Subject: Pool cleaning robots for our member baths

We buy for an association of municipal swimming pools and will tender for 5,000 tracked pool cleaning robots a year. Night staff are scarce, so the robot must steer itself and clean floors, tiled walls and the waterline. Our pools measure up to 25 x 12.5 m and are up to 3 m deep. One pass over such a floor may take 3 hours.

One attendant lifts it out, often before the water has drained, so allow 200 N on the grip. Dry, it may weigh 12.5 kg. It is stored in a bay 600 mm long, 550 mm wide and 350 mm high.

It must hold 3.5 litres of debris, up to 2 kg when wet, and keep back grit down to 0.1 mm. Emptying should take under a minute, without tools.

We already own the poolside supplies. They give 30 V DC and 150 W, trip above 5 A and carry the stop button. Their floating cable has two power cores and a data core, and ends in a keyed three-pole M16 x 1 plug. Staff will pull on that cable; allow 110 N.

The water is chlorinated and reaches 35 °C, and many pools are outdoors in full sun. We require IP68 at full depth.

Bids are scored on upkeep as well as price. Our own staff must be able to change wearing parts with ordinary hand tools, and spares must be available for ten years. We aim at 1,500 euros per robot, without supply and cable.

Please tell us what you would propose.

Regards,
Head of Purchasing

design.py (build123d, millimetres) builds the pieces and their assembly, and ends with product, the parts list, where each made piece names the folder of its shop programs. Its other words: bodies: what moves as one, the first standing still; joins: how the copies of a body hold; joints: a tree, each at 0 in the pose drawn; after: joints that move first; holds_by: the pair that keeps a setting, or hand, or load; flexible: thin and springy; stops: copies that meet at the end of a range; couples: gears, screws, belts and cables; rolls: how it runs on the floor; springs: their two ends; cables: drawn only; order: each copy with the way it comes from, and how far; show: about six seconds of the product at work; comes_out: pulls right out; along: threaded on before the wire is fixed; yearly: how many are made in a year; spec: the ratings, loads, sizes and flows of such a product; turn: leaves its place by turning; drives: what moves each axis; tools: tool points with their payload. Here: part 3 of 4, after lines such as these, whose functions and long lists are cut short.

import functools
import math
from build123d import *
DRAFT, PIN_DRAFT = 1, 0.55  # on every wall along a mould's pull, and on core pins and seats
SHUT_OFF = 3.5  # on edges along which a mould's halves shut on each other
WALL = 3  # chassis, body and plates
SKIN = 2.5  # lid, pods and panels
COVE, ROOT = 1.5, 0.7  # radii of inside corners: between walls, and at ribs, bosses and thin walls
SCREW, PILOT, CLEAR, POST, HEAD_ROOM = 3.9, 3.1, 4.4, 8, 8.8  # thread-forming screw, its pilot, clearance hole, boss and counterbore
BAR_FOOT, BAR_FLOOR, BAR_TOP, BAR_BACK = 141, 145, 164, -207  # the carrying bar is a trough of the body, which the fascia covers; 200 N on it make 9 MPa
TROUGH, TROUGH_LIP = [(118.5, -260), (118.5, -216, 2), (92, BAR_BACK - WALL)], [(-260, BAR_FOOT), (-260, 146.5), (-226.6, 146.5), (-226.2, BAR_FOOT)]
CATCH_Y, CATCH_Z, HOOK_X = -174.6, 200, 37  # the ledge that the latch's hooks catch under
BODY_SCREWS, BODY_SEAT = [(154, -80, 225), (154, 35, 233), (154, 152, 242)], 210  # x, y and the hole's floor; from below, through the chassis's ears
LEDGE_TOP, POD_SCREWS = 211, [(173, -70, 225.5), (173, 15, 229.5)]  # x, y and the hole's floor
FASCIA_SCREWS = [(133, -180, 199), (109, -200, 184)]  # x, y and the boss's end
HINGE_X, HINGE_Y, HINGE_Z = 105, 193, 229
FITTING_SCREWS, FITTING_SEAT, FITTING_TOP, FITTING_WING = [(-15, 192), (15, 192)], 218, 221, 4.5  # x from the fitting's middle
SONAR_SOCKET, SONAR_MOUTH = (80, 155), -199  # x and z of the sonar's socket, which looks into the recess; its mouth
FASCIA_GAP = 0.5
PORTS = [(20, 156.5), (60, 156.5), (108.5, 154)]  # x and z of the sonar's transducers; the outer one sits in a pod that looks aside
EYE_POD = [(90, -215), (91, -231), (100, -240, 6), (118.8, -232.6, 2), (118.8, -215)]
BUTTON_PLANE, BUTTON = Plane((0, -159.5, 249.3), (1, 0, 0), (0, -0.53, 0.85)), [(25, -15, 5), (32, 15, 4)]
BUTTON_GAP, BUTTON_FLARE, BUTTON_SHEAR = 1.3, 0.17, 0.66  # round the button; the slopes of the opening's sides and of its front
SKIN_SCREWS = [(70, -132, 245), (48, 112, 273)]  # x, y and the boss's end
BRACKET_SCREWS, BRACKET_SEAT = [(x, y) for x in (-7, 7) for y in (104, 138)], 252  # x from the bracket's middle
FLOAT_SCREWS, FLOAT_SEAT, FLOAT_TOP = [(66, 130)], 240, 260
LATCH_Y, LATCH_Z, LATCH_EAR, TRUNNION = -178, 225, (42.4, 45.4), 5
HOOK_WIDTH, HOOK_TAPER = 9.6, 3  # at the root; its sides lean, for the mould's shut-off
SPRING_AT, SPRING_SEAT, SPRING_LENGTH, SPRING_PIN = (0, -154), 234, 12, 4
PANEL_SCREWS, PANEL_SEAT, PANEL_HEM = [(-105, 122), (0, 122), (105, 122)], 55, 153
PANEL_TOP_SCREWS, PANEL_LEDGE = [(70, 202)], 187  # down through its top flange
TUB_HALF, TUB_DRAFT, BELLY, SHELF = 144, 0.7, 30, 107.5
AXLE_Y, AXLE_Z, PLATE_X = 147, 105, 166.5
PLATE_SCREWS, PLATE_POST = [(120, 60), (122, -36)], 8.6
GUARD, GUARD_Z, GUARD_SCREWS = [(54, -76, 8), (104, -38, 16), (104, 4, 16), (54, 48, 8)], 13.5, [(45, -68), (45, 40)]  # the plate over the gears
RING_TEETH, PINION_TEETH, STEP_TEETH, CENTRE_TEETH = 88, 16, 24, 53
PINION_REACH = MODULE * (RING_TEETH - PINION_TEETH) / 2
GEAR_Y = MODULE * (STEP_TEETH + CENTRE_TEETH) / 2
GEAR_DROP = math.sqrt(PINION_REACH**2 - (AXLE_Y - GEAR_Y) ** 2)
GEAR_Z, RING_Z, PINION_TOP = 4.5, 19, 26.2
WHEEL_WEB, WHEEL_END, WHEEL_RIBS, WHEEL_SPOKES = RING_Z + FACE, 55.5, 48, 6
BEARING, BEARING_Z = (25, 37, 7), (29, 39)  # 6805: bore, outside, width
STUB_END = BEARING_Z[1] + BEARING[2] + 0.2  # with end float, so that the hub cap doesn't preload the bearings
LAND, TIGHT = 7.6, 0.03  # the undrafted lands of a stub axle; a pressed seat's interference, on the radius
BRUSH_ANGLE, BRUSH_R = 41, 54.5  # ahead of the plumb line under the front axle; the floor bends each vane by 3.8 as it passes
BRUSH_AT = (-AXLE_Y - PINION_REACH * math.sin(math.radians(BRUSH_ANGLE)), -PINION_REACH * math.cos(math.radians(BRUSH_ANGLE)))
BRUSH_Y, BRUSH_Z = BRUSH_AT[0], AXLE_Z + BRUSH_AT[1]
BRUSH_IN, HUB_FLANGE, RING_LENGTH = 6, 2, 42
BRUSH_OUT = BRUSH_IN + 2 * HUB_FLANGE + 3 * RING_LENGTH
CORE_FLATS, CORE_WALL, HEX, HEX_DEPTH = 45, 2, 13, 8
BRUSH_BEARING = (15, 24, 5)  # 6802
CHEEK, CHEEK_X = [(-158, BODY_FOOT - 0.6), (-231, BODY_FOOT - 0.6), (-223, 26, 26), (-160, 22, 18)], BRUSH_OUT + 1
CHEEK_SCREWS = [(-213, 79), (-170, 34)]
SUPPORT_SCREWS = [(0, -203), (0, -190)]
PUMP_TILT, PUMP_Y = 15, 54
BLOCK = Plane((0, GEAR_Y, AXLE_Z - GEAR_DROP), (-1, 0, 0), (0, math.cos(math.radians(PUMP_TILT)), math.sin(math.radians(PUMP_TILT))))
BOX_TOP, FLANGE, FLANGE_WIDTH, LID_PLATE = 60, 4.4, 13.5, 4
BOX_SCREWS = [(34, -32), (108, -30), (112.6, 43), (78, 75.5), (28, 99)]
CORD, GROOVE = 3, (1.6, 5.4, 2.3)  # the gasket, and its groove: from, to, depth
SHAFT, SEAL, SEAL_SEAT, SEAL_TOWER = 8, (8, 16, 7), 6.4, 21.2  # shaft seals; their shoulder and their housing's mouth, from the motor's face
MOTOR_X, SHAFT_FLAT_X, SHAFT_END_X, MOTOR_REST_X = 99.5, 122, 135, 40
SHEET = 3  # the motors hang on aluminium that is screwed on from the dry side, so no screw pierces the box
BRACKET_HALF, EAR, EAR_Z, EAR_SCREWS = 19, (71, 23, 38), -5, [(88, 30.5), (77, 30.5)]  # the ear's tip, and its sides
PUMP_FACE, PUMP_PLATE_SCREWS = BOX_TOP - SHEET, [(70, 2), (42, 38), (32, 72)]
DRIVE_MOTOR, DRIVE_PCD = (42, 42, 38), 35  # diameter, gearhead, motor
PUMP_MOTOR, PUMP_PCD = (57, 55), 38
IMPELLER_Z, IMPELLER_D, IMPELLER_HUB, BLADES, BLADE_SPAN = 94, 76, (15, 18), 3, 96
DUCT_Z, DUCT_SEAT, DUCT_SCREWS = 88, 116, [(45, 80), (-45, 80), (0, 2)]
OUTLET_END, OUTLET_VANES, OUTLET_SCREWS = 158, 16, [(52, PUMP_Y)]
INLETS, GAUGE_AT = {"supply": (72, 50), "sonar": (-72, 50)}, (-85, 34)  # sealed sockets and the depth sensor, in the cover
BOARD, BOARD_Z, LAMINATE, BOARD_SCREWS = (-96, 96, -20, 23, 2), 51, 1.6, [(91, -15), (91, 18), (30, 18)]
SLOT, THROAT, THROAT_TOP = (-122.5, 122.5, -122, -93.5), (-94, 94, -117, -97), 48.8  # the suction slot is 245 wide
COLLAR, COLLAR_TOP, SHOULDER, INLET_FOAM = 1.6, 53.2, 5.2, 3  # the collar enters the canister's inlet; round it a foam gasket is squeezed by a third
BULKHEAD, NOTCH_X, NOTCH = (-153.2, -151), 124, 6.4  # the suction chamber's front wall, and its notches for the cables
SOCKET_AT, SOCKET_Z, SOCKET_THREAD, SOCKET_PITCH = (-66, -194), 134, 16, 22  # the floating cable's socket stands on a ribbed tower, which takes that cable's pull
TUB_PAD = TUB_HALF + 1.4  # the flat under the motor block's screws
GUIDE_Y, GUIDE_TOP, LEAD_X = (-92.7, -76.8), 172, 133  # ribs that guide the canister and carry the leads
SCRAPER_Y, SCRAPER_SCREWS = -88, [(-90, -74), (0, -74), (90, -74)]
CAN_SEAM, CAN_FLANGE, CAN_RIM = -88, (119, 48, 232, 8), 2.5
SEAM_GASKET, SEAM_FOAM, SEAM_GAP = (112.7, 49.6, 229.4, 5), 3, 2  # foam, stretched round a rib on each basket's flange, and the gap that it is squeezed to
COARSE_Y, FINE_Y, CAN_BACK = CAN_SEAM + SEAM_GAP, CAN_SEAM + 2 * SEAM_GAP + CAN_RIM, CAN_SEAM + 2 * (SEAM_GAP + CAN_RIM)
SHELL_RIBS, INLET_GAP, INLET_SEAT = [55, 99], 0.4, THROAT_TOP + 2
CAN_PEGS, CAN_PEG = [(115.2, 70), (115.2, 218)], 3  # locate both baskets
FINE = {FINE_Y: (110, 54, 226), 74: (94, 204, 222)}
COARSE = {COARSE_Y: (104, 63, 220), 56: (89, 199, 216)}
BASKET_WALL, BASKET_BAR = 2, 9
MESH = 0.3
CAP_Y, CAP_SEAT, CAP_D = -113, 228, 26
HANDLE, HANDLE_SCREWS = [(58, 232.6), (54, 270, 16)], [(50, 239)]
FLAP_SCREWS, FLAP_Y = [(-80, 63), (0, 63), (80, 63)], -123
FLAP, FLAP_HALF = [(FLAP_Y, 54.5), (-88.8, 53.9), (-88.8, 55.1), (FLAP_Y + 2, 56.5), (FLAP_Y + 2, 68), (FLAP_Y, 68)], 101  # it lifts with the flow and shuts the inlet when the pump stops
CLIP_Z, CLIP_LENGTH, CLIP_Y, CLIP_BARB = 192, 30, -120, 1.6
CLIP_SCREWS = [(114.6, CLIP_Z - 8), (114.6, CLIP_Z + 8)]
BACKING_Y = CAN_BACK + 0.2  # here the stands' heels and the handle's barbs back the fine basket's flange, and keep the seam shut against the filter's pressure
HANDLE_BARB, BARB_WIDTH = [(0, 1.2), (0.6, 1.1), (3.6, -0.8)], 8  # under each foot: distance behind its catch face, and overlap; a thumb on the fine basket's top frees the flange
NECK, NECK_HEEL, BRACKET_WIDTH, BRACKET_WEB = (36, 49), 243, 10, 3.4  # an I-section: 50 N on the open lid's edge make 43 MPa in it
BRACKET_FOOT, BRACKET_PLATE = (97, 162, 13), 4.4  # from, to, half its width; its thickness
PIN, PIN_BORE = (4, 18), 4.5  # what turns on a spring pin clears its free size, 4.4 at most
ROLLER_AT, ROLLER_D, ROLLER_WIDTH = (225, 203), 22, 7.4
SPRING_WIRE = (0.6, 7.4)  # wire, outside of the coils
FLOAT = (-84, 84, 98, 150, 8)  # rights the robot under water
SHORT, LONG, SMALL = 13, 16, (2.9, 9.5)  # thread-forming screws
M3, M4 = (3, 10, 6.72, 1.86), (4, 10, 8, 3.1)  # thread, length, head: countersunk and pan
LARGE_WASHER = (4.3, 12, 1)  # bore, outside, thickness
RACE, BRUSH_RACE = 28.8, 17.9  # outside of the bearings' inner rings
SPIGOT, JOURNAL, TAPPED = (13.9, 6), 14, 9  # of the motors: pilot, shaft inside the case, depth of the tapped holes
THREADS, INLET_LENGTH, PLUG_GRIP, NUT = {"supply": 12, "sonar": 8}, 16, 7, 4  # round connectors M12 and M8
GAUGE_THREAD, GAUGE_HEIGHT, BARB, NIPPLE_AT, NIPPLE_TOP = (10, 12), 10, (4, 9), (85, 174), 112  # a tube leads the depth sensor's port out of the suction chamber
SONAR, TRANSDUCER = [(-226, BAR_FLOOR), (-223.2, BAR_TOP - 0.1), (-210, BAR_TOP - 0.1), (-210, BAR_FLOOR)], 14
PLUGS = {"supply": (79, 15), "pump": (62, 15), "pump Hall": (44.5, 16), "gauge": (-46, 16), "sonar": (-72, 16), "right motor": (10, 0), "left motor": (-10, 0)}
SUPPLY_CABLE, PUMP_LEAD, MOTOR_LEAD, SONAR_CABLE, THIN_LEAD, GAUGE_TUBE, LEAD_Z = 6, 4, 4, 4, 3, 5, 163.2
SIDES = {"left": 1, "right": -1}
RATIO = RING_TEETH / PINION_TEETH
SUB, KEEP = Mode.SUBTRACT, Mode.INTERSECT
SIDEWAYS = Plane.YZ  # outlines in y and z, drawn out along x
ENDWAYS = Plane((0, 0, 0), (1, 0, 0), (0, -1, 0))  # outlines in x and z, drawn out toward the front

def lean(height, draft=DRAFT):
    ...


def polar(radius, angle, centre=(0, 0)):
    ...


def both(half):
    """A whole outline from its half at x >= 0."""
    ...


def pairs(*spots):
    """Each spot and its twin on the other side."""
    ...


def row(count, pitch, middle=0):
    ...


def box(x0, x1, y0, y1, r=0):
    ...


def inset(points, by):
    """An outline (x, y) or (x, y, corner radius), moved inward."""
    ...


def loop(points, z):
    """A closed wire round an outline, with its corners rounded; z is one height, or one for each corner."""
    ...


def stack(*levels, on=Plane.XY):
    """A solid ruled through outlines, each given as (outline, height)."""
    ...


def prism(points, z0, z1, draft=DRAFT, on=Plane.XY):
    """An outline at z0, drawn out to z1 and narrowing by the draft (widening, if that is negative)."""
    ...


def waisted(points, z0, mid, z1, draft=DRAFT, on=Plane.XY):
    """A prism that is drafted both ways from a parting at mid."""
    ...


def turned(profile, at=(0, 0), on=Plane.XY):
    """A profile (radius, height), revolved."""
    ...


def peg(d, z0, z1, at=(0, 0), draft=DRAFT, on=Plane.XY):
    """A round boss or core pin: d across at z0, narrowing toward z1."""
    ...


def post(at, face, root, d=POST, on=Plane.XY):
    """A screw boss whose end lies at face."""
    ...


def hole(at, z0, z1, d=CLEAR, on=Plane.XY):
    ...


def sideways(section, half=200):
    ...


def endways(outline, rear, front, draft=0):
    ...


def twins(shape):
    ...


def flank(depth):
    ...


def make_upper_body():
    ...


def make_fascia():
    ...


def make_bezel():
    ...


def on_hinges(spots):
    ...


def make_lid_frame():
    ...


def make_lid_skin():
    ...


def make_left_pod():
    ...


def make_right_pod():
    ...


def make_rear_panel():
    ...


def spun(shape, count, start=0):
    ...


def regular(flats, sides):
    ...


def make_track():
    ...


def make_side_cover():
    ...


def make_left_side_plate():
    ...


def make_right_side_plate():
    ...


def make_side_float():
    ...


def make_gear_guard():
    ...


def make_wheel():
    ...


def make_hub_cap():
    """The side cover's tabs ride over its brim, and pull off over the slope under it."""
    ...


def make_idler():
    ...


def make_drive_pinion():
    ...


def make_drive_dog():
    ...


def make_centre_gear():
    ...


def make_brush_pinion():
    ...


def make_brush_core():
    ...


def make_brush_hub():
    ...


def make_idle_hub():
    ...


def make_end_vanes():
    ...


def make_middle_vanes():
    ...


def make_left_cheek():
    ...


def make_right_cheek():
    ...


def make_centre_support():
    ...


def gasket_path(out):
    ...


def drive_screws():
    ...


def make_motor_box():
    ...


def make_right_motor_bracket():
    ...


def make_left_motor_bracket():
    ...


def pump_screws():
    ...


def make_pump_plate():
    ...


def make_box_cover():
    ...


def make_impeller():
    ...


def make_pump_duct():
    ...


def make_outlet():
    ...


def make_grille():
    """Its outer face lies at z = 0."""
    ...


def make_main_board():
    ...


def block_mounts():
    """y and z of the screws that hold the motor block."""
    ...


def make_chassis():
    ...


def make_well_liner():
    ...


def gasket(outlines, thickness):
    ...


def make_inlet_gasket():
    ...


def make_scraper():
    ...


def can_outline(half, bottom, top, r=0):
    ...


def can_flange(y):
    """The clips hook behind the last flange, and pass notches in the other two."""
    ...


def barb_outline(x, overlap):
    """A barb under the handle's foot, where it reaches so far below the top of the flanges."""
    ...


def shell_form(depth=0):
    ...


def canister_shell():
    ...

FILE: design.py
def inlet_seat(grow=0):
    """The outline of the level face that presses on the inlet gasket."""
    return inset(box(*THROAT), -SHOULDER - 0.4 - grow)


def canister_inlet():
    return prism(inset(box(*THROAT), -COLLAR - INLET_GAP), 56, 45, -DRAFT)


@functools.cache
def make_canister_shell():
    with BuildPart() as shell:
        add(canister_shell())
        add([peg(CAP_D + 6, CAP_SEAT, 212, (0, CAP_Y), -DRAFT) - shell_form(1), prism(inlet_seat(), INLET_SEAT, INLET_SEAT + 2, -DRAFT)])
        add([hole((0, CAP_Y), 214, CAP_SEAT + 1, CAP_D), canister_inlet()], mode=SUB)
    return shell.part


def basket_walls(sizes, depth):
    """The corners of a basket's side wall, top and sloping floor, depth inside it, each in the order that looks outward."""
    (y0, (w0, b0, t0)), (y1, (w1, b1, t1)) = sizes.items()
    lift = depth * math.hypot(1, (b1 - b0) / (y1 - y0))
    near, far = ([Vector(s * (w - depth), y, z) for s, z in ((1, b + lift), (1, t - depth), (-1, t - depth), (-1, b + lift))] for y, w, b, t in ((y0, w0, b0, t0), (y1, w1, b1, t1)))
    return {"side": [near[0], far[0], far[1], near[1]], "top": [near[1], far[1], far[2], near[2]], "floor": [near[3], far[3], far[0], near[0]]}


def basket_windows(sizes):
    """Cores for the windows: of one side, of the top, of the floor."""
    (y0, (w0, b0, t0)), (y1, (w1, b1, t1)) = sizes.items()
    y, bar = y0 + 4, BASKET_BAR
    side = [[(y, b0 + 16), (y1 - 8, b1 - 1), (y, (b0 + t0) / 2 + 16)], [(y, (b0 + t0) / 2 + 16), (y1 - 8, b1 - 1), (y1 - 8, t1 - 3), (y, t0 - 3)]]
    bays = [((k - 2) / 2, (k - 1) / 2) for k in range(4)]
    top = [[(a * (w0 - 4), y), (b * (w0 - 4), y), (b * (w1 - 4), y1 - 4), (a * (w1 - 4), y1 - 4)] for a, b in bays]
    floor = [[(a * (w0 - 4), b0 + 8), (b * (w0 - 4), b0 + 8), (b * (w1 - 4), b1 - 4), (a * (w1 - 4), b1 - 4)] for a, b in bays]
    room = basket_form(sizes, BASKET_WALL)
    return ([prism(inset(o, bar / 2), w1 - 6, w0 + 1, -DRAFT, SIDEWAYS) - room for o in side], [prism(inset(o, bar / 2), t1 - 4, t0 + 1, -DRAFT) - room for o in top],
            [endways(inset(o, bar / 2 + 1), y0 + 3, y1 + 1, -0.6) for o in floor])


def basket_form(sizes, depth=0):
    walls = basket_walls(sizes, depth)
    ends = [[walls["side"][a], walls["side"][b], walls["top"][c], walls["floor"][d]] for a, b, c, d in ((0, 3, 3, 0), (1, 2, 2, 1))]
    return Solid.make_loft([Wire.make_polygon(end) for end in ends], ruled=True) - sideways(box(max(sizes) - depth, 200, 0, 300))


def basket_shell(sizes):
    rib = seam_gasket_outlines()[1]
    with BuildPart() as basket:
        add([basket_form(sizes), can_flange(min(sizes))])
        add([peg(4, -min(sizes), SEAM_GAP - min(sizes), (x, z - 7), on=ENDWAYS) for x, z in pairs(*CAN_PEGS)])  # stops for the foam
        add(endways(inset(rib, -0.3), min(sizes), min(sizes) - 1.8, DRAFT) - endways(inset(rib, 1.1), min(sizes), min(sizes) - 2, -DRAFT))
        add([hole(at, -min(sizes) - 4, -min(sizes) + 1, CAN_PEG + 0.4, ENDWAYS) for at in pairs(*CAN_PEGS)], mode=SUB)
        if sizes == COARSE:  # notches that pass the handle's barbs
            add([endways(inset(barb_outline(x, HANDLE_BARB[0][1]), -0.4), COARSE_Y + 4, COARSE_Y - 1) for x, _ in pairs(*HANDLE_SCREWS)], mode=SUB)
        add([basket_form(sizes, BASKET_WALL), *basket_windows(sizes)[2]], mode=SUB)
    return basket.part


def basket(sizes):
    sides, tops, _ = basket_windows(sizes)
    with BuildPart() as frame:
        add(basket_shell(sizes))
        add([core for window in sides for core in twins(window)] + tops, mode=SUB)
    return frame.part


@functools.cache
def make_fine_basket():
    return basket(FINE)


@functools.cache
def make_coarse_basket():
    return basket(COARSE)


def seam_gasket_outlines():
    return [inset(can_outline(*SEAM_GASKET), by) for by in (0, SEAM_FOAM)]


def make_seam_gasket():
    return gasket(seam_gasket_outlines(), SEAM_FOAM)


def mesh_plane(sizes, wall):
    """Where a mesh panel lies on the mould's core, which is the inside of a basket's wall; z inward."""
    a, b, c, _ = basket_walls(sizes, BASKET_WALL)[wall]
    return Plane(a, b - a, (c - b).cross(b - a))


def mesh_outline(sizes, wall):
    plane = mesh_plane(sizes, wall)
    a, b, c, d = basket_walls(sizes, BASKET_WALL)[wall]
    return inset([tuple(plane.to_local_coords(p))[:2] for p in (a, b + (a - b) * 0.02, c + (d - c) * 0.02, d)], 1)


def mesh_panel(sizes, wall):
    with BuildPart() as panel:
        with BuildSketch():
            add(Face(loop(mesh_outline(sizes, wall), 0)))
        extrude(amount=MESH, dir=(0, 0, 1))
    return panel.part


def make_fine_side_mesh():
    return mesh_panel(FINE, "side")


def make_fine_top_mesh():
    return mesh_panel(FINE, "top")


def make_fine_floor_mesh():
    return mesh_panel(FINE, "floor")


def make_coarse_side_mesh():
    return mesh_panel(COARSE, "side")


def make_coarse_top_mesh():
    return mesh_panel(COARSE, "top")


def make_coarse_floor_mesh():
    return mesh_panel(COARSE, "floor")


@functools.cache
def canister_clip_shell():
    """A springy arm that hooks behind the fine basket's flange and ends in a finger tab; z = 0 at its middle."""
    edge, catch = CAN_FLANGE[0], CAN_BACK + 0.1
    hook = [(edge, catch), (edge - CLIP_BARB, catch), (edge - CLIP_BARB, catch + 0.8), (edge + 0.9, catch + 5), (edge + 1.6, catch + 11), (edge + 3.2, catch + 11), (edge + 2.3, catch + 4)]
    outline = [(edge - 7.5, CLIP_Y - SKIN), (edge - 7.5, CLIP_Y), (edge + 0.3, CLIP_Y), *hook, (edge + 2.5, CLIP_Y - SKIN, 1.5)]
    with BuildPart() as clip:
        add(waisted(outline, -CLIP_LENGTH / 2, 0, CLIP_LENGTH / 2, 0.5))
    return clip.part


def clip_holes():
    return [hole((x, z - CLIP_Z), -CLIP_Y - 1, -CLIP_Y + 4, 3.2, ENDWAYS) for x, z in CLIP_SCREWS]


def make_canister_clip():
    with BuildPart() as clip:
        add(canister_clip_shell())
        add(clip_holes(), mode=SUB)
    return clip.part


@functools.cache
def make_canister_handle():
    outline = both(HANDLE)
    loop_hole = both([(HANDLE[0][0] - 16, 225), (HANDLE[1][0] - 11, HANDLE[1][1] - 10, 8)])
    with BuildPart() as handle:
        add(waisted(outline, -CAN_SEAM, -BACKING_Y, -CAN_SEAM - 13, on=ENDWAYS))
        add(waisted(loop_hole, -CAN_SEAM + 1, -BACKING_Y, -CAN_SEAM - 14, -DRAFT, ENDWAYS), mode=SUB)
        add([stack(*((barb_outline(x, overlap), -BACKING_Y - back) for back, overlap in HANDLE_BARB), on=ENDWAYS) for x, _ in pairs(*HANDLE_SCREWS)])
        add(endways(inset(outline, 2.2), CAN_SEAM + WALL, CAN_SEAM + 14, -DRAFT) - endways(inset(loop_hole, -2.4), CAN_SEAM, CAN_SEAM + 15, DRAFT), mode=SUB)
        add([hole(at, -CAN_SEAM - 4, -CAN_SEAM + 1, on=ENDWAYS) for at in pairs(*HANDLE_SCREWS)], mode=SUB)
    return handle.part


def make_canister_cap():
    r = CAP_D / 2 + 0.25
    with BuildPart() as cap:
        add(turned([(0, 0), (r - 2, 0), (r - 1.8, -5), (r - 0.6, -5), (r, -2.8), (r, 0), (r + 2, 0), (r + 1.9, 1.5), (r + 1, SKIN), (0, SKIN)]))
        add([prism(box(-10, 10, y - 0.8, y + 0.8), 1, SKIN + 1, 5) for y in row(3, 5)])
    return cap.part


def make_inlet_flap():
    with BuildPart() as flap:
        add(sideways(FLAP, FLAP_HALF))
        add([hole(at, -FLAP_Y - 3, -FLAP_Y + 1, 3.2, ENDWAYS) for at in FLAP_SCREWS], mode=SUB)
    return flap.part


def neck_outline(rim, top):
    """A hinge bracket's goose neck and arm below top, or what lies rim inside them."""
    inner, outer, middle = NECK[0] + rim, NECK[1] - rim, sum(NECK) / 2
    with BuildSketch() as neck:
        Circle(outer)
        Circle(inner, mode=SUB)
        Polygon((0, 0), *(polar(80, a) for a in (120, 180, NECK_HEEL)), align=None, mode=KEEP)
        with Locations(polar(middle / 2, NECK_HEEL)):
            SlotCenterToCenter(middle, outer - inner, NECK_HEEL)
        with Locations((0, top + 20)):
            Rectangle(200, 40, mode=SUB)
        fillet(neck.vertices().sort_by_distance(polar(inner, NECK_HEEL - 8))[0], WALL + rim)
        if rim:
            Circle(NECK[1] - middle, mode=SUB)
    return neck.sketch


@functools.cache
def hinge_bracket_shell():
    """Drawn about its pin: x to the rear, y up."""
    half, web, seat = BRACKET_WIDTH / 2, BRACKET_WEB / 2, BRACKET_SEAT - HINGE_Z
    toe, sole = BRACKET_FOOT[0] - HINGE_Y, seat - BRACKET_PLATE
    with BuildPart() as bracket:
        extrude(neck_outline(0, seat - 1), half, both=True, taper=0.5)
        for way in (1, -1):
            extrude(neck_outline(WALL, sole).moved(Location((0, 0, way * half))), half - web, (0, 0, -way), taper=DRAFT, mode=SUB)
        add(waisted(box(toe, BRACKET_FOOT[1] - HINGE_Y, sole, seat), -BRACKET_FOOT[2], 0, BRACKET_FOOT[2], 0.5))
        add(waisted([(toe + 2, sole + 1), *(polar(NECK[1] - 1, a) for a in (180, 168, 156))], -web, 0, web))  # gusset
        add(hole((0, 0), -half, half, PIN_BORE), mode=SUB)
    return bracket.part


def bracket_holes():
    return [hole((y - HINGE_Y, x), HINGE_Z - BRACKET_SEAT - 1, HINGE_Z - BRACKET_SEAT + BRACKET_PLATE + 1, on=ENDWAYS) for x, y in BRACKET_SCREWS]


def make_hinge_bracket():
    with BuildPart() as bracket:
        add(hinge_bracket_shell())
        add(bracket_holes(), mode=SUB)
    return bracket.part


@functools.cache
def rear_fitting_shell():
    wings, gap, fork = FITTING_SEAT - FITTING_WING, ROLLER_WIDTH / 2 + 0.2, BRACKET_WIDTH / 2 + 0.2
    with BuildPart() as fitting:
        add(stack(*((both([(half, 208.4 + back), (half, rear, 3)]), z) for half, back, rear, z in ((7.6, 0.6, 221, 191), (8.5, 0.4, 229.5, 198), (8.9, 0, 231, wings), (8.2, 0.2, 225, FITTING_TOP)))))
        add(stack((box(-8.6, 8.6, HINGE_Y + 2, 209.5), 207), (box(-9.1, 9.1, HINGE_Y - 7, 209.6), wings),
                  (box(-9, 9, HINGE_Y - 6.8, 209.4), FITTING_SEAT + 0.5), (box(-8.8, 8.8, HINGE_Y - 6, HINGE_Y + 6), HINGE_Z + 6)))
        add(prism(box(-20, 20, HINGE_Y - 7, 207, 3), wings, FITTING_SEAT))
        add(stack(*((box(-fork - grow, fork + grow, 170, HINGE_Y + 12.5 + grow), z) for grow, z in ((0.25, 200), (0, wings), (0.4, 240)))), mode=SUB)
        add([prism(box(-gap - 0.4, gap + 0.4, 208.9, 240), 185, wings + 2.8, 0.7), prism(box(-gap - 0.4, gap + 0.4, 200, 215), 185, 207, 0.7)], mode=SUB)
        add(prism(box(-fork - 0.1, fork + 0.1, 200, 208.2), FITTING_SEAT + 0.5, 240, -DRAFT), mode=SUB)
        add([hole(at, wings - 1, FITTING_SEAT + 1) for at in FITTING_SCREWS], mode=SUB)
    return fitting.part


def fitting_bores():
    return [hole(at, -10, 10, PIN[0], SIDEWAYS) for at in ((HINGE_Y, HINGE_Z), ROLLER_AT)]


def make_rear_fitting():
    with BuildPart() as fitting:
        add(rear_fitting_shell())
        add(fitting_bores(), mode=SUB)
    return fitting.part


def make_rear_roller():
    r, half, bore = ROLLER_D / 2, ROLLER_WIDTH / 2, PIN_BORE / 2
    side = [(bore, half), (bore + 2, half), (bore + 2.3, 1.2), (r - 2.8, 1.2), (r - 2.5, half), (r - 1, half), (r - 0.2, half - 1.5)]
    with BuildPart() as roller:
        add(turned([*side, (r, 0), *((a, -b) for a, b in reversed(side))]))
    return roller.part


@functools.cache
def hook_outline():
    """Of a latch's hook at its root, in plan."""
    return box(*row(2, HOOK_WIDTH, HOOK_X), -190, -168)


def make_latch():
    half, top = TRUNNION / 2, LATCH_Z + 3.4
    lip = BUTTON_PLANE.from_local_coords((0, BUTTON[0][1], 0))
    front = [(lip.Y - lean(lip.Z - z, SHUT_OFF), z) for z in (LATCH_Z, 233, lip.Z)]  # the ribs' edge, under the button's lip
    seat = SPRING_SEAT + SPRING_LENGTH
    hook = [(LATCH_Y - 1.2, LATCH_Z), (LATCH_Y - 0.6, CATCH_Z - 1), (LATCH_Y + 1.6, CATCH_Z - 6.5), (CATCH_Y + 2.2, CATCH_Z - 1.3), (CATCH_Y + 2.2, CATCH_Z - 0.2), (LATCH_Y + half + 0.3, CATCH_Z - 0.2), (LATCH_Y + half, LATCH_Z)]
    rib = [front[0], (-171, LATCH_Z + 0.5), (-150, 247), (-149.8, 256), front[2]]
    knuckle = [(LATCH_Y, LATCH_Z - 1.2), *front[:2], (LATCH_Y, top - 0.5)]
    with BuildPart() as latch:
        add(waisted(box(-HOOK_X - 5, HOOK_X + 5, LATCH_Y - half, LATCH_Y + half), LATCH_Z - 1.5, LATCH_Z, top))
        add(twins(sideways(hook) & prism(hook_outline(), LATCH_Z, CATCH_Z - 8, HOOK_TAPER)))
        add(hole((LATCH_Y, LATCH_Z), -LATCH_EAR[1] - 0.5, LATCH_EAR[1] + 0.5, TRUNNION - 0.2, SIDEWAYS))
        add(stack((both(BUTTON), 0), ([(x, y - BUTTON_SHEAR * SKIN * (y > 0), r) for x, y, r in both(BUTTON)], -SKIN), on=BUTTON_PLANE))
        add(twins(sideways(knuckle) & waisted(box(16.9, 19.1, -190, -160), 220, LATCH_Z, 240)))
        behind = prism(box(-40, 40, -40, 40), 0, -40, 0, BUTTON_PLANE)
        add(twins(sideways(rib) & prism(box(16.7, 19.3, -190, -140), 262, 220, 0.5) & behind))
        add([post(SPRING_AT, seat, 258, 8.4) & behind, peg(5.6, seat, seat - SPRING_PIN, SPRING_AT)])
        add(peg(2.8, seat - SPRING_PIN - 1, seat + 3.5, SPRING_AT), mode=SUB)
    return latch.part


def make_latch_spring():
    with BuildPart() as spring:
        Cylinder(SPRING_WIRE[1] / 2, SPRING_LENGTH, align=(Align.CENTER, Align.CENTER, Align.MIN))
        Hole(SPRING_WIRE[1] / 2 - SPRING_WIRE[0])
    return spring.part


def make_float():
    with BuildPart() as block:
        add(stack((box(*FLOAT), FLOAT_TOP), (inset(box(*FLOAT), 1), 232), (inset(box(*FLOAT), 4), 228)))
        for at in pairs(*FLOAT_SCREWS):
            add([peg(POST + 0.6, FLOAT_SEAT, FLOAT_TOP + 1, at, -DRAFT), peg(17, FLOAT_SEAT, 227, at, -DRAFT)], mode=SUB)
    return block.part


def pan_screw(d, length, head, high, tip):
    with BuildPart() as screw:
        add(turned([(0, -length), (tip[0] / 2, -length), (d / 2, tip[1] - length), (d / 2, 0), (head / 2, 0), (head / 2, high / 2), (head / 3, high), (0, high)]))
        add(spun(prism(box(-head / 4, head / 4, -d / 9, d / 9), high, high / 3, 0), 4)[:2], mode=SUB)
    return screw.part


def tapping_screw(d, length):
    return pan_screw(d, length, 1.9 * d, 0.83 * d, (0.2 * d, 0.8 * d))


def machine_screw(d, length, head, high):
    return pan_screw(d, length, head, high, (0.76 * d, 0.12 * d))


def countersunk_screw(d, length, head, high):
    with BuildPart() as screw:
        add(turned([(0, -length), (0.38 * d, -length), (d / 2, 0.12 * d - length), (d / 2, -high), (head / 2, 0), (0, 0)]))
        add(prism(regular(2, 6), 0, -high, 0), mode=SUB)
    return screw.part


def ring(bore, outside, width, bevel=0):
    with BuildPart() as part:
        Cylinder(outside / 2, width, align=(Align.CENTER, Align.CENTER, Align.MIN))
        if bevel:
            chamfer(part.edges().filter_by(GeomType.CIRCLE), bevel)
        Hole(bore / 2)
    return part.part


def make_pin():
    with BuildPart() as pin:
        Cylinder(PIN[0] / 2 + TIGHT, PIN[1], align=(Align.CENTER, Align.CENTER, Align.MIN))
        chamfer(pin.edges().filter_by(GeomType.CIRCLE), 0.4)
    return pin.part


def make_shaft_seal():
    """The lip opens toward +z, the water. The rubber jacket is 0.2 over its bore."""
    r, out, w = SEAL[0] / 2, SEAL[1] / 2 + 0.1, SEAL[2]
    with BuildPart() as seal:
        add(turned([(out - 0.3, 0), (out, 0.7), (out, w - 0.7), (out - 0.3, w), (out - 1.1, w), (out - 1.1, 2), (r + 2.1, 2), (r + 2.1, w - 0.4), (r + 1.6, w - 0.4), (r, 5), (r + 1.4, 2), (r + 1.5, 0)]))
    return seal.part


def make_box_gasket():
    path = loop(gasket_path(sum(GROOVE[:2]) / 2), 0)
    with BuildPart() as gasket:
        with BuildSketch(Plane(path @ 0, z_dir=path % 0)):
            Circle(CORD / 2)
        sweep(path=path)
    return gasket.part


def motor_case(d, seams, pcd, thread):
    """Its face at z = 0, its shaft toward +z."""
    side = [p for z in seams[:-1] for p in ((d / 2, 0.4 - z), (d / 2 - 0.4, -z), (d / 2, -0.4 - z))]
    with BuildPart() as case:
        add(turned([(0, SPIGOT[1]), (SPIGOT[0] / 2 - 0.3, SPIGOT[1]), (SPIGOT[0] / 2, SPIGOT[1] - 0.3), (SPIGOT[0] / 2, 0), (d / 2, 0), *side, (d / 2, 1 - seams[-1]), (d / 2 - 1, -seams[-1]), (0, -seams[-1])]))
        add([hole((0, 0), -JOURNAL - 0.05, SPIGOT[1], SHAFT + 0.05), *(hole(polar(pcd / 2, 45 + 90 * k), -TAPPED, 1, thread) for k in range(4))], mode=SUB)
    return case.part


def motor_shaft(flat, end, tapped=0):
    with BuildPart() as shaft:
        add(turned([(0, -JOURNAL), (SHAFT / 2, -JOURNAL), (SHAFT / 2, end - 0.8), (SHAFT / 2 - 0.6, end), (0, end)]))
        add(prism(box(SHAFT / 2 - 1, SHAFT, -SHAFT, SHAFT), flat, end + 1, 0), mode=SUB)
        if tapped:
            add(hole((0, 0), end - tapped, end + 1, M4[0]), mode=SUB)
    return shaft.part


def inlet(d):
    """A round panel socket; its collar lies under the panel, at z = 0."""
    with BuildPart() as socket:
        add([turned([(0, -6), (d / 2 - 1.5, -6), (d / 2, -3), (d / 2, INLET_LENGTH - 0.6), (d / 2 - 0.6, INLET_LENGTH), (0, INLET_LENGTH)]), prism(regular(d + 3, 6), -3, 0, 0)])
        add(keyed_mouth(d, INLET_LENGTH), mode=SUB)
    return socket.part


def keyed_mouth(d, top):
    return hole((0, 0), top - PLUG_GRIP, top + 1, 0.7 * d) - prism(box(0.27 * d, d, -0.6, 0.6), top - PLUG_GRIP - 1, top + 2, 0)


def plug_arm(d):
    """Where the cable leaves an angled plug."""
    return 2 * d, 0, PLUG_GRIP + 0.8 * d


def angled_plug(d):
    """Its mouth lies at z = 0, and its cable leaves toward +x."""
    reach, _, level = plug_arm(d)
    with BuildPart() as plug:
        add(turned([(0, 0), (d / 2 + 1.5, 0), (d / 2 + 1.5, PLUG_GRIP + 1), (d / 2 + 0.3, PLUG_GRIP + 1), (d / 2 + 0.3, level + d / 2, 2), (0, level + d / 2)]))
        add(peg(0.85 * d, 0, reach, (0, level), 3, SIDEWAYS))
        add(hole((0, 0), -1, PLUG_GRIP + 0.05, d), mode=SUB)
    return plug.part


def locknut(thread):
    with BuildPart() as nut:
        add(prism(regular(thread + 4, 6), 0, NUT, 0))
        Hole(thread / 2)
    return nut.part


def barb(z, at=(0, 0)):
    """A spigot for the depth sensor's tube, with its tip at z."""
    r = BARB[0] / 2
    return turned([(0, z), (r - 0.5, z), (r, z - 2), (r + 0.1, z - BARB[1]), (0, z - BARB[1])], at)


def make_gauge():
    r, length, top = GAUGE_THREAD[0] / 2, GAUGE_THREAD[1], GAUGE_HEIGHT
    with BuildPart() as gauge:
        add([turned([(0, -length), (r - 0.6, -length), (r, 0.6 - length), (r, 0), (7, 0), (7, top - 1), (6, top), (0, top)]), prism(regular(15, 6), 1, 6, 0), barb(top + BARB[1])])
        add(hole((0, 0), 6, top + BARB[1], 1.6), mode=SUB)
    return gauge.part


def socket_screws(centre=SOCKET_AT):
    return [(x, y) for x in row(2, SOCKET_PITCH, centre[0]) for y in row(2, SOCKET_PITCH, centre[1])]


def make_socket():
    """Its flange lies on z = 0."""
    r, half, top = SOCKET_THREAD / 2, SOCKET_PITCH / 2 + 4, WALL + 14
    with BuildPart() as socket:
        add([turned([(0, -12), (6, -12, 2), (6, 0), (r, 0), (r, top - 0.6), (r - 0.6, top), (0, top)]), prism(box(-half, half, -half, half, 4), 0, WALL, 0)])
        add([keyed_mouth(SOCKET_THREAD, top), *(hole(at, -1, WALL + 1) for at in socket_screws((0, 0)))], mode=SUB)
    return socket.part


def make_sonar():
    """A potted bar that lies in the carrying bar's trough; each transducer ends flush in a port of the fascia."""
    face = -FASCIA_GAP - WALL
    with BuildPart() as sonar:
        add(sideways(SONAR) & prism(inset(both(TROUGH), 0.3), BAR_FOOT, BAR_TOP, 0))
        fillet(sonar.edges().group_by(Axis.Z)[0].filter_by(lambda edge: edge.center().Y > SONAR[0][0] + 1), COVE)
        add([hole(at, 220, 245, TRANSDUCER, ENDWAYS) & flank(face + 0.3) for at in pairs(*PORTS[:-1])])
        add(twins(hole(PORTS[-1], 220, 245, TRANSDUCER, ENDWAYS) & prism(inset(EYE_POD, 0.3), BAR_FOOT, BAR_TOP, 0)))
        add(hole(SONAR_SOCKET, 212, -SONAR_MOUTH, THREADS["sonar"], ENDWAYS))
    return sonar.part


def side_frame(side):
    return Plane((side * PLATE_X, 0, AXLE_Z), (0, side, 0), (side, 0, 0)).location


def on_side(side, at, z=0, turn=0):
    """A place on a track unit, given as on the left one."""
    return side_frame(side) * Location((side * at[0], at[1], z), turn if side > 0 else 180 - turn)


def seat(at, z, over=False, frame=Location()):
    """A place at height z in a frame, upright or turned over."""
    return frame * Location((*at[:2], z), (180 * over, 0, 0))


def meshed(turn, count, other, way, inside=False):
    """How a gear stands that meshes with one standing at turn; way: the direction of their contact."""
    offset = (turn - way) * count / other
    return way + offset if inside else way + 180 - offset - 180 / other


def under_track(turn):
    """The wheel's position, some teeth on, in which its ribs lie between the track's lugs."""
    return min((turn + 360 * k / RING_TEETH for k in range(RING_TEETH // 8)), key=lambda a: abs(math.remainder(a, 360 / WHEEL_RIBS)))


REAR, FRONT, DRIVE, CENTRE, IDLER = (AXLE_Y, 0), (-AXLE_Y, 0), (GEAR_Y, -GEAR_DROP), (0, -GEAR_DROP), (-GEAR_Y, -GEAR_DROP)
PINION_WAY = math.degrees(math.asin(GEAR_DROP / PINION_REACH))
DRIVE_TURN, IDLER_TURN = meshed(90, CENTRE_TEETH, STEP_TEETH, 0), meshed(90, CENTRE_TEETH, STEP_TEETH, 180)
WHEELS = [(REAR, under_track(meshed(DRIVE_TURN, PINION_TEETH, RING_TEETH, 180 + PINION_WAY, True))), (FRONT, under_track(meshed(IDLER_TURN, PINION_TEETH, RING_TEETH, -PINION_WAY, True)))]
BRUSH_TURN = meshed(WHEELS[1][1], RING_TEETH, PINION_TEETH, 270 - BRUSH_ANGLE, True) + 2 * 360 / PINION_TEETH
BOTH, IN_BLOCK, ON_END = list(SIDES.values()), BLOCK.location, ENDWAYS.location
BOX_ENDS = [IN_BLOCK * Plane((0, 0, 0), (0, -side, 0), (-side, 0, 0)).location for side in BOTH]

COVER_TOP, BRUSH_END = BOX_TOP + LID_PLATE, BRUSH_OUT - PLATE_X
IMPELLER_TOP = IMPELLER_Z + IMPELLER_HUB[1]
BOX_PLUGS = {name: IN_BLOCK * Location((*at, BOX_TOP + INLET_LENGTH - PLUG_GRIP), 180 * (at[0] < 0)) for name, at in INLETS.items()}
SONAR_PLUG = ON_END * Location((*SONAR_SOCKET, PLUG_GRIP - SONAR_MOUTH), (180, 0, 90))


def on_brush(side, depth, inward=True):
    """A place on a brush's axis, depth from its outer end."""
    return seat((0, 0), BRUSH_END - depth, inward, on_side(side, BRUSH_AT, 0, BRUSH_TURN))


def brush_bearings(side):
    """The one in the cheek, and the one in the idle hub."""
    return [on_side(side, BRUSH_AT, x - PLATE_X) for x in (CHEEK_X + SKIN, BRUSH_IN + 1)]


def side_screws(spots, z, over=False):
    return {name: [seat((0, 0), z, over, on_side(side, at)) for at in spots] for name, side in SIDES.items()}


def named(job, by_side):
    return {f"{name} {job}": places for name, places in by_side.items()}


def mesh_sides(sizes):
    plane, flip = mesh_plane(sizes, "side"), lambda v: Vector(-v.X, v.Y, v.Z)
    return [plane.location, Plane(flip(plane.origin + plane.z_dir * MESH), flip(plane.x_dir), -flip(plane.z_dir)).location]


def mesh_inserts(sizes):
    """A basket's four cloths, as they lie in its mould."""
    walls = [(place, "side") for place in mesh_sides(sizes)] + [(mesh_plane(sizes, wall).location, wall) for wall in ("top", "floor")]
    return [place * mesh_panel(sizes, wall).solid() for place, wall in walls]


# Where the fasteners and seals sit, job by job
PLACES = {
    "Screw": {
        "box": [seat(at, BOX_TOP - FLANGE, True, IN_BLOCK) for at in pairs(*BOX_SCREWS)],
        "duct": [seat(at, DUCT_Z + WALL, frame=IN_BLOCK) for at in DUCT_SCREWS],
        "outlet": [seat(at, DUCT_SEAT + WALL, frame=IN_BLOCK) for at in pairs(*OUTLET_SCREWS)],
        "scraper": [seat(at, BELLY - WALL, True) for at in SCRAPER_SCREWS],
        "support": [seat(at, SHELF + WALL) for at in SUPPORT_SCREWS],
        "panel": [seat(at, PANEL_SEAT - WALL, True) for at in PANEL_SCREWS],
        "panel top": [seat(at, PANEL_LEDGE + SKIN + 0.13) for at in pairs(*PANEL_TOP_SCREWS)],
        **named("cheek", side_screws([(y, z - AXLE_Z) for y, z in CHEEK_SCREWS], WALL)),
        **named("guard", side_screws(pairs(*GUARD_SCREWS), GUARD_Z + SKIN)),
        **named("hub", side_screws([REAR, FRONT], STUB_END + WALL)),
        **named("brush", side_screws([BRUSH_AT], BRUSH_END - HEX_DEPTH + WALL)),
        "handle": [seat(at, -CAN_SEAM - WALL, True, ON_END) for at in pairs(*HANDLE_SCREWS)],
        "socket": [seat(at, SOCKET_Z + WALL) for at in socket_screws()],
        "pump plate": [seat(at, PUMP_FACE, True, IN_BLOCK) for at in pairs(*PUMP_PLATE_SCREWS)],
        **{f"{name} ear": [seat((-side * x, y), EAR_Z + SHEET, frame=IN_BLOCK) for x, y in EAR_SCREWS] for name, side in SIDES.items()},
        "fascia": [seat(at, at[2] - WALL, True) for at in pairs(*FASCIA_SCREWS)],
        "pod": [seat(at, LEDGE_TOP - WALL, True) for at in pairs(*POD_SCREWS)],
        "fitting": [seat(at, FITTING_SEAT - FITTING_WING, True) for at in on_hinges(FITTING_SCREWS)],
        "bracket": [seat(at, BRACKET_SEAT - BRACKET_PLATE, True) for at in on_hinges(BRACKET_SCREWS)],
        "skin": [seat(at, at[2] - WALL, True) for at in pairs(*SKIN_SCREWS)],
        "float": [seat(at, FLOAT_SEAT - LARGE_WASHER[2], True) for at in pairs(*FLOAT_SCREWS)]},
    "Long screw": {
        **named("block", side_screws([(y, z - AXLE_Z) for y, z in block_mounts()], TUB_PAD - PLATE_X)),
        **named("plate", side_screws(pairs(*PLATE_SCREWS), WALL)),
        "body": [seat(at, BODY_SEAT - WALL, True) for at in pairs(*BODY_SCREWS)]},
    "Small screw": {
        "clip": [seat(at, SKIN - CLIP_Y - 0.04, frame=ON_END) for at in pairs(*CLIP_SCREWS)],
        "board": [seat(at, BOARD_Z, True, IN_BLOCK) for at in pairs(*BOARD_SCREWS)],
        "flap": [seat(at, -FLAP_Y - 2, True, ON_END) for at in FLAP_SCREWS]},
    "Motor screw": {name: [seat(at, MOTOR_X + SHEET, frame=end) for at in drive_screws()] for name, end in zip(SIDES, BOX_ENDS)},
    "Pump screw": {
        "motor": [seat(at, BOX_TOP, frame=IN_BLOCK) for at in pump_screws()],
        "impeller": [seat((0, PUMP_Y), IMPELLER_TOP + LARGE_WASHER[2], frame=IN_BLOCK)]},
    "Large washer": {
        "impeller": [seat((0, PUMP_Y), IMPELLER_TOP, frame=IN_BLOCK)],
        "float": [seat(at, FLOAT_SEAT, True) for at in pairs(*FLOAT_SCREWS)]},
    "Shaft seal": {f"{name} {which}": [seat(at, face + SEAL_SEAT + k * SEAL[2], frame=frame)]
                   for name, at, face, frame in (("left", (0, 0), MOTOR_X, BOX_ENDS[0]), ("right", (0, 0), MOTOR_X, BOX_ENDS[1]), ("pump", (0, PUMP_Y), PUMP_FACE, IN_BLOCK))
                   for k, which in enumerate(("inner", "outer"))},
    "Pin": {f"{name} {job}": [seat(at, side * HINGE_X - PIN[1] / 2, frame=SIDEWAYS.location)] for name, side in SIDES.items() for job, at in (("hinge", (HINGE_Y, HINGE_Z)), ("roller", ROLLER_AT))},
}


def every(piece):
    return [place for places in PLACES[piece].values() for place in places]


def copies(piece, *jobs):
    """The names of a fastener's copies on these jobs."""
    all_jobs = [job for job, places in PLACES[piece].items() for _ in places]
    return [f"{piece}-{k}" for k, job in enumerate(all_jobs, 1) if job in jobs]


if __name__ == "__main__":
    here = Location()
    short_screw, long_screw, small_screw = tapping_screw(SCREW, SHORT), tapping_screw(SCREW, LONG), tapping_screw(*SMALL)
    side_float, seam_gasket, dog, sonar_plug = make_side_float(), make_seam_gasket(), make_drive_dog(), angled_plug(THREADS["sonar"])
    motor_screw, pump_screw, large_washer = countersunk_screw(*M3), machine_screw(*M4), ring(*LARGE_WASHER)
    wheel_inner, wheel_outer = ring(BEARING[0], RACE, BEARING[2]), ring(RACE + 0.1, *BEARING[1:], 0.3)
    brush_inner, brush_outer = ring(BRUSH_BEARING[0], BRUSH_RACE, BRUSH_BEARING[2]), ring(BRUSH_RACE + 0.1, *BRUSH_BEARING[1:], 0.3)
    drive_motor = motor_case(DRIVE_MOTOR[0], [DRIVE_MOTOR[1], sum(DRIVE_MOTOR[1:])], DRIVE_PCD, M3[0])
    drive_shaft = motor_shaft(SHAFT_FLAT_X - MOTOR_X, SHAFT_END_X - MOTOR_X)
    pump_motor = motor_case(PUMP_MOTOR[0], [10, PUMP_MOTOR[1] - 10, PUMP_MOTOR[1]], PUMP_PCD, M4[0])
    pump_shaft = motor_shaft(IMPELLER_Z - PUMP_FACE, IMPELLER_TOP - PUMP_FACE - 0.2, 14)
    shaft_seal, pin, hub_cap = make_shaft_seal(), make_pin(), make_hub_cap()
    bracket, fitting, roller, clip = make_hinge_bracket(), make_rear_fitting(), make_rear_roller(), make_canister_clip()
    fine_side, coarse_side = make_fine_side_mesh(), make_coarse_side_mesh()
    assembly = Compound(children=[
        here * make_chassis(),  # Chassis-1
        here * make_scraper(),  # Scraper-1
        here * make_well_liner(),  # Well liner-1
        here * make_rear_panel(),  # Rear panel-1
        here * make_upper_body(),  # Upper body-1
        here * make_fascia(),  # Fascia-1
        here * make_bezel(),  # Bezel-1
        here * make_left_pod(),  # Left pod-1
        here * make_right_pod(),  # Right pod-1
        here * make_sonar(),  # Sonar-1
        Location((*SOCKET_AT, SOCKET_Z)) * make_socket(),  # Cable socket-1
        seat((0, 0), THROAT_TOP) * make_inlet_gasket(),  # Inlet gasket-1
        here * make_lid_frame(),  # Lid frame-1
        here * make_lid_skin(),  # Lid skin-1
        here * make_float(),  # Float-1
        here * make_latch(),  # Latch-1
        seat(SPRING_AT, SPRING_SEAT) * make_latch_spring(),  # Latch spring-1
        *[seat((HINGE_Y, HINGE_Z), side * HINGE_X, frame=SIDEWAYS.location) * bracket for side in BOTH],  # Hinge bracket
        *[Location((side * HINGE_X, 0, 0)) * fitting for side in BOTH],  # Rear fitting
        *[seat(ROLLER_AT, side * HINGE_X, frame=SIDEWAYS.location) * roller for side in BOTH],  # Rear roller
        side_frame(1) * make_left_side_plate(),  # Left side plate-1
        side_frame(-1) * make_right_side_plate(),  # Right side plate-1
        side_frame(1) * make_left_cheek(),  # Left cheek-1
        side_frame(-1) * make_right_cheek(),  # Right cheek-1
        *[side_frame(side) * make_gear_guard() for side in BOTH],  # Gear guard
        *[side_frame(side) * side_float for side in BOTH],  # Side float
        *[side_frame(side) * make_track() for side in BOTH],  # Track
        *[side_frame(side) * make_side_cover() for side in BOTH],  # Side cover
        *[on_side(side, at, 0, turn) * make_wheel() for side in BOTH for at, turn in WHEELS],  # Wheel
        *[on_side(side, at, z) * wheel_inner for side in BOTH for at, _ in WHEELS for z in BEARING_Z],  # Wheel bearing inner ring
        *[on_side(side, at, z) * wheel_outer for side in BOTH for at, _ in WHEELS for z in BEARING_Z],  # Wheel bearing outer ring
        *[on_side(side, at, STUB_END) * hub_cap for side in BOTH for at, _ in WHEELS],  # Hub cap
        *[on_side(side, DRIVE, 0, DRIVE_TURN) * make_drive_pinion() for side in BOTH],  # Drive pinion
        *[on_side(side, CENTRE, 0, 90) * make_centre_gear() for side in BOTH],  # Centre gear
        *[on_side(side, IDLER, 0, IDLER_TURN) * make_idler() for side in BOTH],  # Idler
        *[on_side(side, BRUSH_AT, 0, BRUSH_TURN) * make_brush_pinion() for side in BOTH],  # Brush pinion
        *[place * brush_inner for side in BOTH for place in brush_bearings(side)],  # Brush bearing inner ring
        *[place * brush_outer for side in BOTH for place in brush_bearings(side)],  # Brush bearing outer ring
        seat((BRUSH_Y, BRUSH_Z), 0, frame=SIDEWAYS.location) * make_centre_support(),  # Centre support-1
        *[on_brush(side, (BRUSH_OUT - BRUSH_IN) / 2) * make_brush_core() for side in BOTH],  # Brush core
        *[on_brush(side, 0) * make_brush_hub() for side in BOTH],  # Brush hub
        *[on_brush(side, BRUSH_OUT - BRUSH_IN, False) * make_idle_hub() for side in BOTH],  # Idle hub
        *[place * make_end_vanes() for side in BOTH for place in (on_brush(side, HUB_FLANGE), on_brush(side, HUB_FLANGE + 3 * RING_LENGTH, False))],  # End vanes
        *[on_brush(side, HUB_FLANGE + RING_LENGTH) * make_middle_vanes() for side in BOTH],  # Middle vanes
        IN_BLOCK * make_motor_box(),  # Motor box-1
        IN_BLOCK * make_box_cover(),  # Box cover-1
        seat((0, 0), BOX_TOP - GROOVE[2] + CORD / 2, frame=IN_BLOCK) * make_box_gasket(),  # Box gasket-1
        IN_BLOCK * make_left_motor_bracket(),  # Left motor bracket-1
        IN_BLOCK * make_right_motor_bracket(),  # Right motor bracket-1
        *[seat((0, 0), MOTOR_X, frame=end) * drive_motor for end in BOX_ENDS],  # Drive motor
        *[on_side(side, DRIVE, MOTOR_X - PLATE_X, DRIVE_TURN) * drive_shaft for side in BOTH],  # Drive shaft
        *[on_side(side, DRIVE, SHAFT_FLAT_X - PLATE_X, DRIVE_TURN) * dog for side in BOTH],  # Drive dog
        seat((0, 0), PUMP_FACE, frame=IN_BLOCK) * make_pump_plate(),  # Pump plate-1
        seat((0, PUMP_Y), PUMP_FACE, frame=IN_BLOCK) * pump_motor,  # Pump motor-1
        seat((0, PUMP_Y), PUMP_FACE, frame=IN_BLOCK) * pump_shaft,  # Pump shaft-1
        seat((0, PUMP_Y), IMPELLER_Z, frame=IN_BLOCK) * make_impeller(),  # Impeller-1
        IN_BLOCK * make_pump_duct(),  # Pump duct-1
        seat((0, PUMP_Y), DUCT_SEAT, frame=IN_BLOCK) * make_outlet(),  # Outlet-1
        seat((0, PUMP_Y), OUTLET_END, frame=IN_BLOCK) * make_grille(),  # Grille-1
        IN_BLOCK * Location((0, 0, BOARD_Z + LAMINATE), (0, 180, 0)) * make_main_board(),  # Main board-1
        seat(INLETS["supply"], BOX_TOP, frame=IN_BLOCK) * inlet(THREADS["supply"]),  # Supply inlet-1
        seat(INLETS["supply"], COVER_TOP, frame=IN_BLOCK) * locknut(THREADS["supply"]),  # Supply inlet nut-1
        BOX_PLUGS["supply"] * angled_plug(THREADS["supply"]),  # Supply plug-1
        seat(INLETS["sonar"], BOX_TOP, frame=IN_BLOCK) * inlet(THREADS["sonar"]),  # Sonar inlet-1
        seat(INLETS["sonar"], COVER_TOP, frame=IN_BLOCK) * locknut(THREADS["sonar"]),  # Sonar inlet nut-1
        *[place * sonar_plug for place in (BOX_PLUGS["sonar"], SONAR_PLUG)],  # Sonar plug
        seat(GAUGE_AT, COVER_TOP, frame=IN_BLOCK) * make_gauge(),  # Depth sensor-1
        seat(GAUGE_AT, BOX_TOP, True, IN_BLOCK) * locknut(GAUGE_THREAD[0]),  # Sensor nut-1
        here * make_canister_shell(),  # Canister shell-1
        here * make_coarse_basket(),  # Coarse basket-1
        here * make_fine_basket(),  # Fine basket-1
        *[seat((0, 0), -y, frame=ON_END) * seam_gasket for y in (COARSE_Y, FINE_Y)],  # Seam gasket
        *[place * coarse_side for place in mesh_sides(COARSE)],  # Coarse side mesh
        mesh_plane(COARSE, "top").location * make_coarse_top_mesh(),  # Coarse top mesh-1
        mesh_plane(COARSE, "floor").location * make_coarse_floor_mesh(),  # Coarse floor mesh-1
        *[place * fine_side for place in mesh_sides(FINE)],  # Fine side mesh
        mesh_plane(FINE, "top").location * make_fine_top_mesh(),  # Fine top mesh-1
        mesh_plane(FINE, "floor").location * make_fine_floor_mesh(),  # Fine floor mesh-1
        *[Location((0, 0, CLIP_Z), (0, 90 - 90 * side, 0)) * clip for side in BOTH],  # Canister clip
        here * make_canister_handle(),  # Canister handle-1
        Location((0, CAP_Y, CAP_SEAT)) * make_canister_cap(),  # Canister cap-1
        here * make_inlet_flap(),  # Inlet flap-1
        *[place * short_screw for place in every("Screw")],  # Screw
        *[place * long_screw for place in every("Long screw")],  # Long screw
        *[place * small_screw for place in every("Small screw")],  # Small screw
        *[place * motor_screw for place in every("Motor screw")],  # Motor screw
        *[place * pump_screw for place in every("Pump screw")],  # Pump screw
        *[place * large_washer for place in every("Large washer")],  # Large washer
        *[place * shaft_seal for place in every("Shaft seal")],  # Shaft seal
        *[place * pin for place in every("Pin")],  # Pin
    ])


GREY, ORANGE, LIGHT, BLACK, PALE = "#4a4e55 plastic", "#f2602a plastic", "#bfc1c4 plastic", "#242426 plastic", "#d8d8dc plastic"
UP, DOWN, AHEAD, ASTERN, ACROSS = [0, 0, 1], [0, 0, -1], [0, -1, 0], [0, 1, 0], [-1, 0, 0]
PUMP_WAY, PUMP_BACK = list(BLOCK.z_dir), list(-BLOCK.z_dir)
DRIVE_UNIT = "brushless planetary gear motor 42 mm with Hall sensors, 30 V 20 W, 25:1, 120 rpm, 1.2 N m"
PUMP_UNIT = "brushless motor 57 mm with Hall sensors, 30 V 90 W, 2800 rpm, 0.3 N m"
INLET_UNITS = {"supply": "keyed panel socket M12 x 1, 3 poles, 63 V 12 A, rear mount, with O-ring and potted lead, IP68", "sonar": "keyed panel socket M8 x 1, 4 poles, 30 V 3 A, rear mount, with O-ring and potted lead, IP68"}
GAUGE_UNIT = "water pressure and temperature sensor M10 x 1 with O-ring and hose spigot, 3.3 V 0.01 W, 2 bar, I2C"


def made(material, finish, *names):
    return {name: {"folder": name.lower().replace(" ", "_"), "material": material, "finish": finish} for name in names}


def thread(d, pitch, z0, z1, male=False, at=(0, 0)):
    return {"male": male, "d": d, "pitch": pitch, "from": [*at, z0], "to": [*at, z1]}


def unit(name, material, finish, grams, *threads):
    return {"bought": name, "material": material, "finish": finish, "grams": grams, "threads": list(threads)}


def put(names, way, travel):
    return {"put": [names] if isinstance(names, str) else names, "from": way, "travel": travel}


def fit(piece, job, travel=20):
    """The step that brings a job's fasteners in along their own axis."""
    return put(copies(piece, job), list(Plane(PLACES[piece][job][0]).z_dir), travel)


def spot(place):
    return list(place.position)


def in_block(point, way):
    return ["frame", list(BLOCK.from_local_coords(point)), list(BLOCK.from_local_coords(way) - BLOCK.origin)]


def to_plug(name):
    return [in_block((*PLUGS[name], z), (0, 0, 1)) for z in (BOARD_Z - 14, BOARD_Z)]


def from_plug(place, name):
    """Where a lead leaves an angled plug, and its way there."""
    return ["frame", spot(place * Location(plug_arm(THREADS[name]))), list(Plane(place).x_dir)]


def backward(points):
    return [[body, at, [-v for v in way]] for body, at, way in reversed(points)]


def wall_run(side, name):
    """A lead's way over the bulkhead and along a side wall, through the guide ribs' slots, to its plug on the motor box."""
    return [["frame", [side * NOTCH_X, -170.5, 186], UP], ["frame", [side * NOTCH_X, sum(BULKHEAD) / 2, BODY_SEAT - NOTCH / 2], ASTERN],
            *(["frame", [side * LEAD_X, at, LEAD_Z], ASTERN] for at in (GUIDE_Y[0] - 8, GUIDE_Y[1] + 8, 118)), *backward([from_plug(BOX_PLUGS[name], name)])]


def to_board(at, z, plug):
    """A lead's way inside the motor box, from under the cover to its plug on the board."""
    gap = Vector(PLUGS[plug]) - Vector(at)
    return [*(in_block((*at, level), (0, 0, -1)) for level in (z, BOARD_Z - 14)), in_block((*tuple(Vector(at) + gap / 2)[:2], BOARD_Z - 14 - gap.length / 2), tuple(gap.normalized())), *to_plug(plug)]


def wheel_rings(ring_name, wheel):
    return [f"Wheel bearing {ring_name} ring-{2 * wheel - k}" for k in (1, 0)]


def side_bodies(name, n):
    return {
        f"{name} rear wheel": [f"Wheel-{2 * n - 1}", *wheel_rings("outer", 2 * n - 1)],
        f"{name} front wheel": [f"Wheel-{2 * n}", *wheel_rings("outer", 2 * n)],
        f"{name} pinion": [f"Drive pinion-{n}", f"Drive dog-{n}", f"Drive shaft-{n}"],
        f"{name} centre gear": [f"Centre gear-{n}"],
        f"{name} idler": [f"Idler-{n}"],
        f"{name} brush": [f"Brush pinion-{n}", f"Brush bearing inner ring-{2 * n - 1}", f"Brush bearing outer ring-{2 * n}", *copies("Screw", f"{name} brush"),
                          *(f"{piece}-{n}" for piece in ("Brush core", "Brush hub", "Idle hub", "Middle vanes")), f"End vanes-{2 * n - 1}", f"End vanes-{2 * n}"],
        f"{name} roller": [f"Rear roller-{n}"]}


def side_joints(name, side):
    axles = [("track", "rear wheel", REAR), ("front wheel", "front wheel", FRONT), ("pinion", "pinion", DRIVE), ("centre gear", "centre gear", CENTRE), ("idler", "idler", IDLER), ("brush", "brush", BRUSH_AT)]
    return [*({"name": f"{name} {joint}", "type": "hinge", "on": "frame", "moves": f"{name} {body}", "at": spot(on_side(side, at, GEAR_Z)), "axis": [1, 0, 0]} for joint, body, at in axles),
            {"name": f"{name} roller", "type": "hinge", "on": "frame", "moves": f"{name} roller", "at": [side * HINGE_X, *ROLLER_AT], "axis": [1, 0, 0]}]


def side_couples(name, n):
    rear, front = f"Wheel-{2 * n - 1}", f"Wheel-{2 * n}"
    return [{"follows": f"{name} pinion", "drive": f"{name} track", "ratio": RATIO, "between": [f"Drive pinion-{n}", rear]},
            {"follows": f"{name} centre gear", "drive": f"{name} pinion", "ratio": -STEP_TEETH / CENTRE_TEETH, "between": [f"Centre gear-{n}", f"Drive pinion-{n}"]},
            {"follows": f"{name} idler", "drive": f"{name} centre gear", "ratio": -CENTRE_TEETH / STEP_TEETH, "between": [f"Idler-{n}", f"Centre gear-{n}"]},
            {"follows": f"{name} front wheel", "drive": f"{name} track", "between": [front, rear], "belt": f"Track-{n}"},
            {"follows": f"{name} brush", "drive": f"{name} front wheel", "ratio": RATIO, "between": [f"Brush pinion-{n}", front]}]


def side_joins(name, n):
    return [*([outer, f"Wheel-{wheel}", "press"] for wheel in (2 * n - 1, 2 * n) for outer in wheel_rings("outer", wheel)),
            [f"Brush bearing outer ring-{2 * n - 1}", f"{name.title()} cheek-1", "press"], [f"Brush bearing inner ring-{2 * n - 1}", f"Brush pinion-{n}", "press"],
            [f"Brush bearing outer ring-{2 * n}", f"Idle hub-{n}", "press"], *([f"Side cover-{n}", f"Hub cap-{wheel}", "snap"] for wheel in (2 * n - 1, 2 * n)),
            *([pin, f"Rear fitting-{n}", "press"] for pin in copies("Pin", f"{name} hinge", f"{name} roller")),
            *([seal, "Motor box-1", "press"] for seal in copies("Shaft seal", f"{name} inner", f"{name} outer")),
            [f"Canister clip-{n}", "Fine basket-1", "snap"]]


def meshes(stage):
    return [f"{stage} floor mesh-1", f"{stage} top mesh-1", f"{stage} side mesh-1", f"{stage} side mesh-2"]


def motor_steps(name, n, side):
    out = [side, 0, 0]
    return [{"group": f"{name} motor", "steps": [{"put": [f"Drive motor-{n}", f"Drive shaft-{n}"]}, put(f"{name.title()} motor bracket-1", out, 45), fit("Motor screw", name)]},
            {"put": [f"@{name} motor"], "path": [[-side * 33.5, 0, 0], [100 * v for v in PUMP_WAY]]}, fit("Screw", f"{name} ear", 70),
            fit("Shaft seal", f"{name} inner", 40), fit("Shaft seal", f"{name} outer", 40), put(f"Drive dog-{n}", out, 20)]


def brush_rings(bearing):
    return [f"Brush bearing {ring_name} ring-{bearing}" for ring_name in ("inner", "outer")]
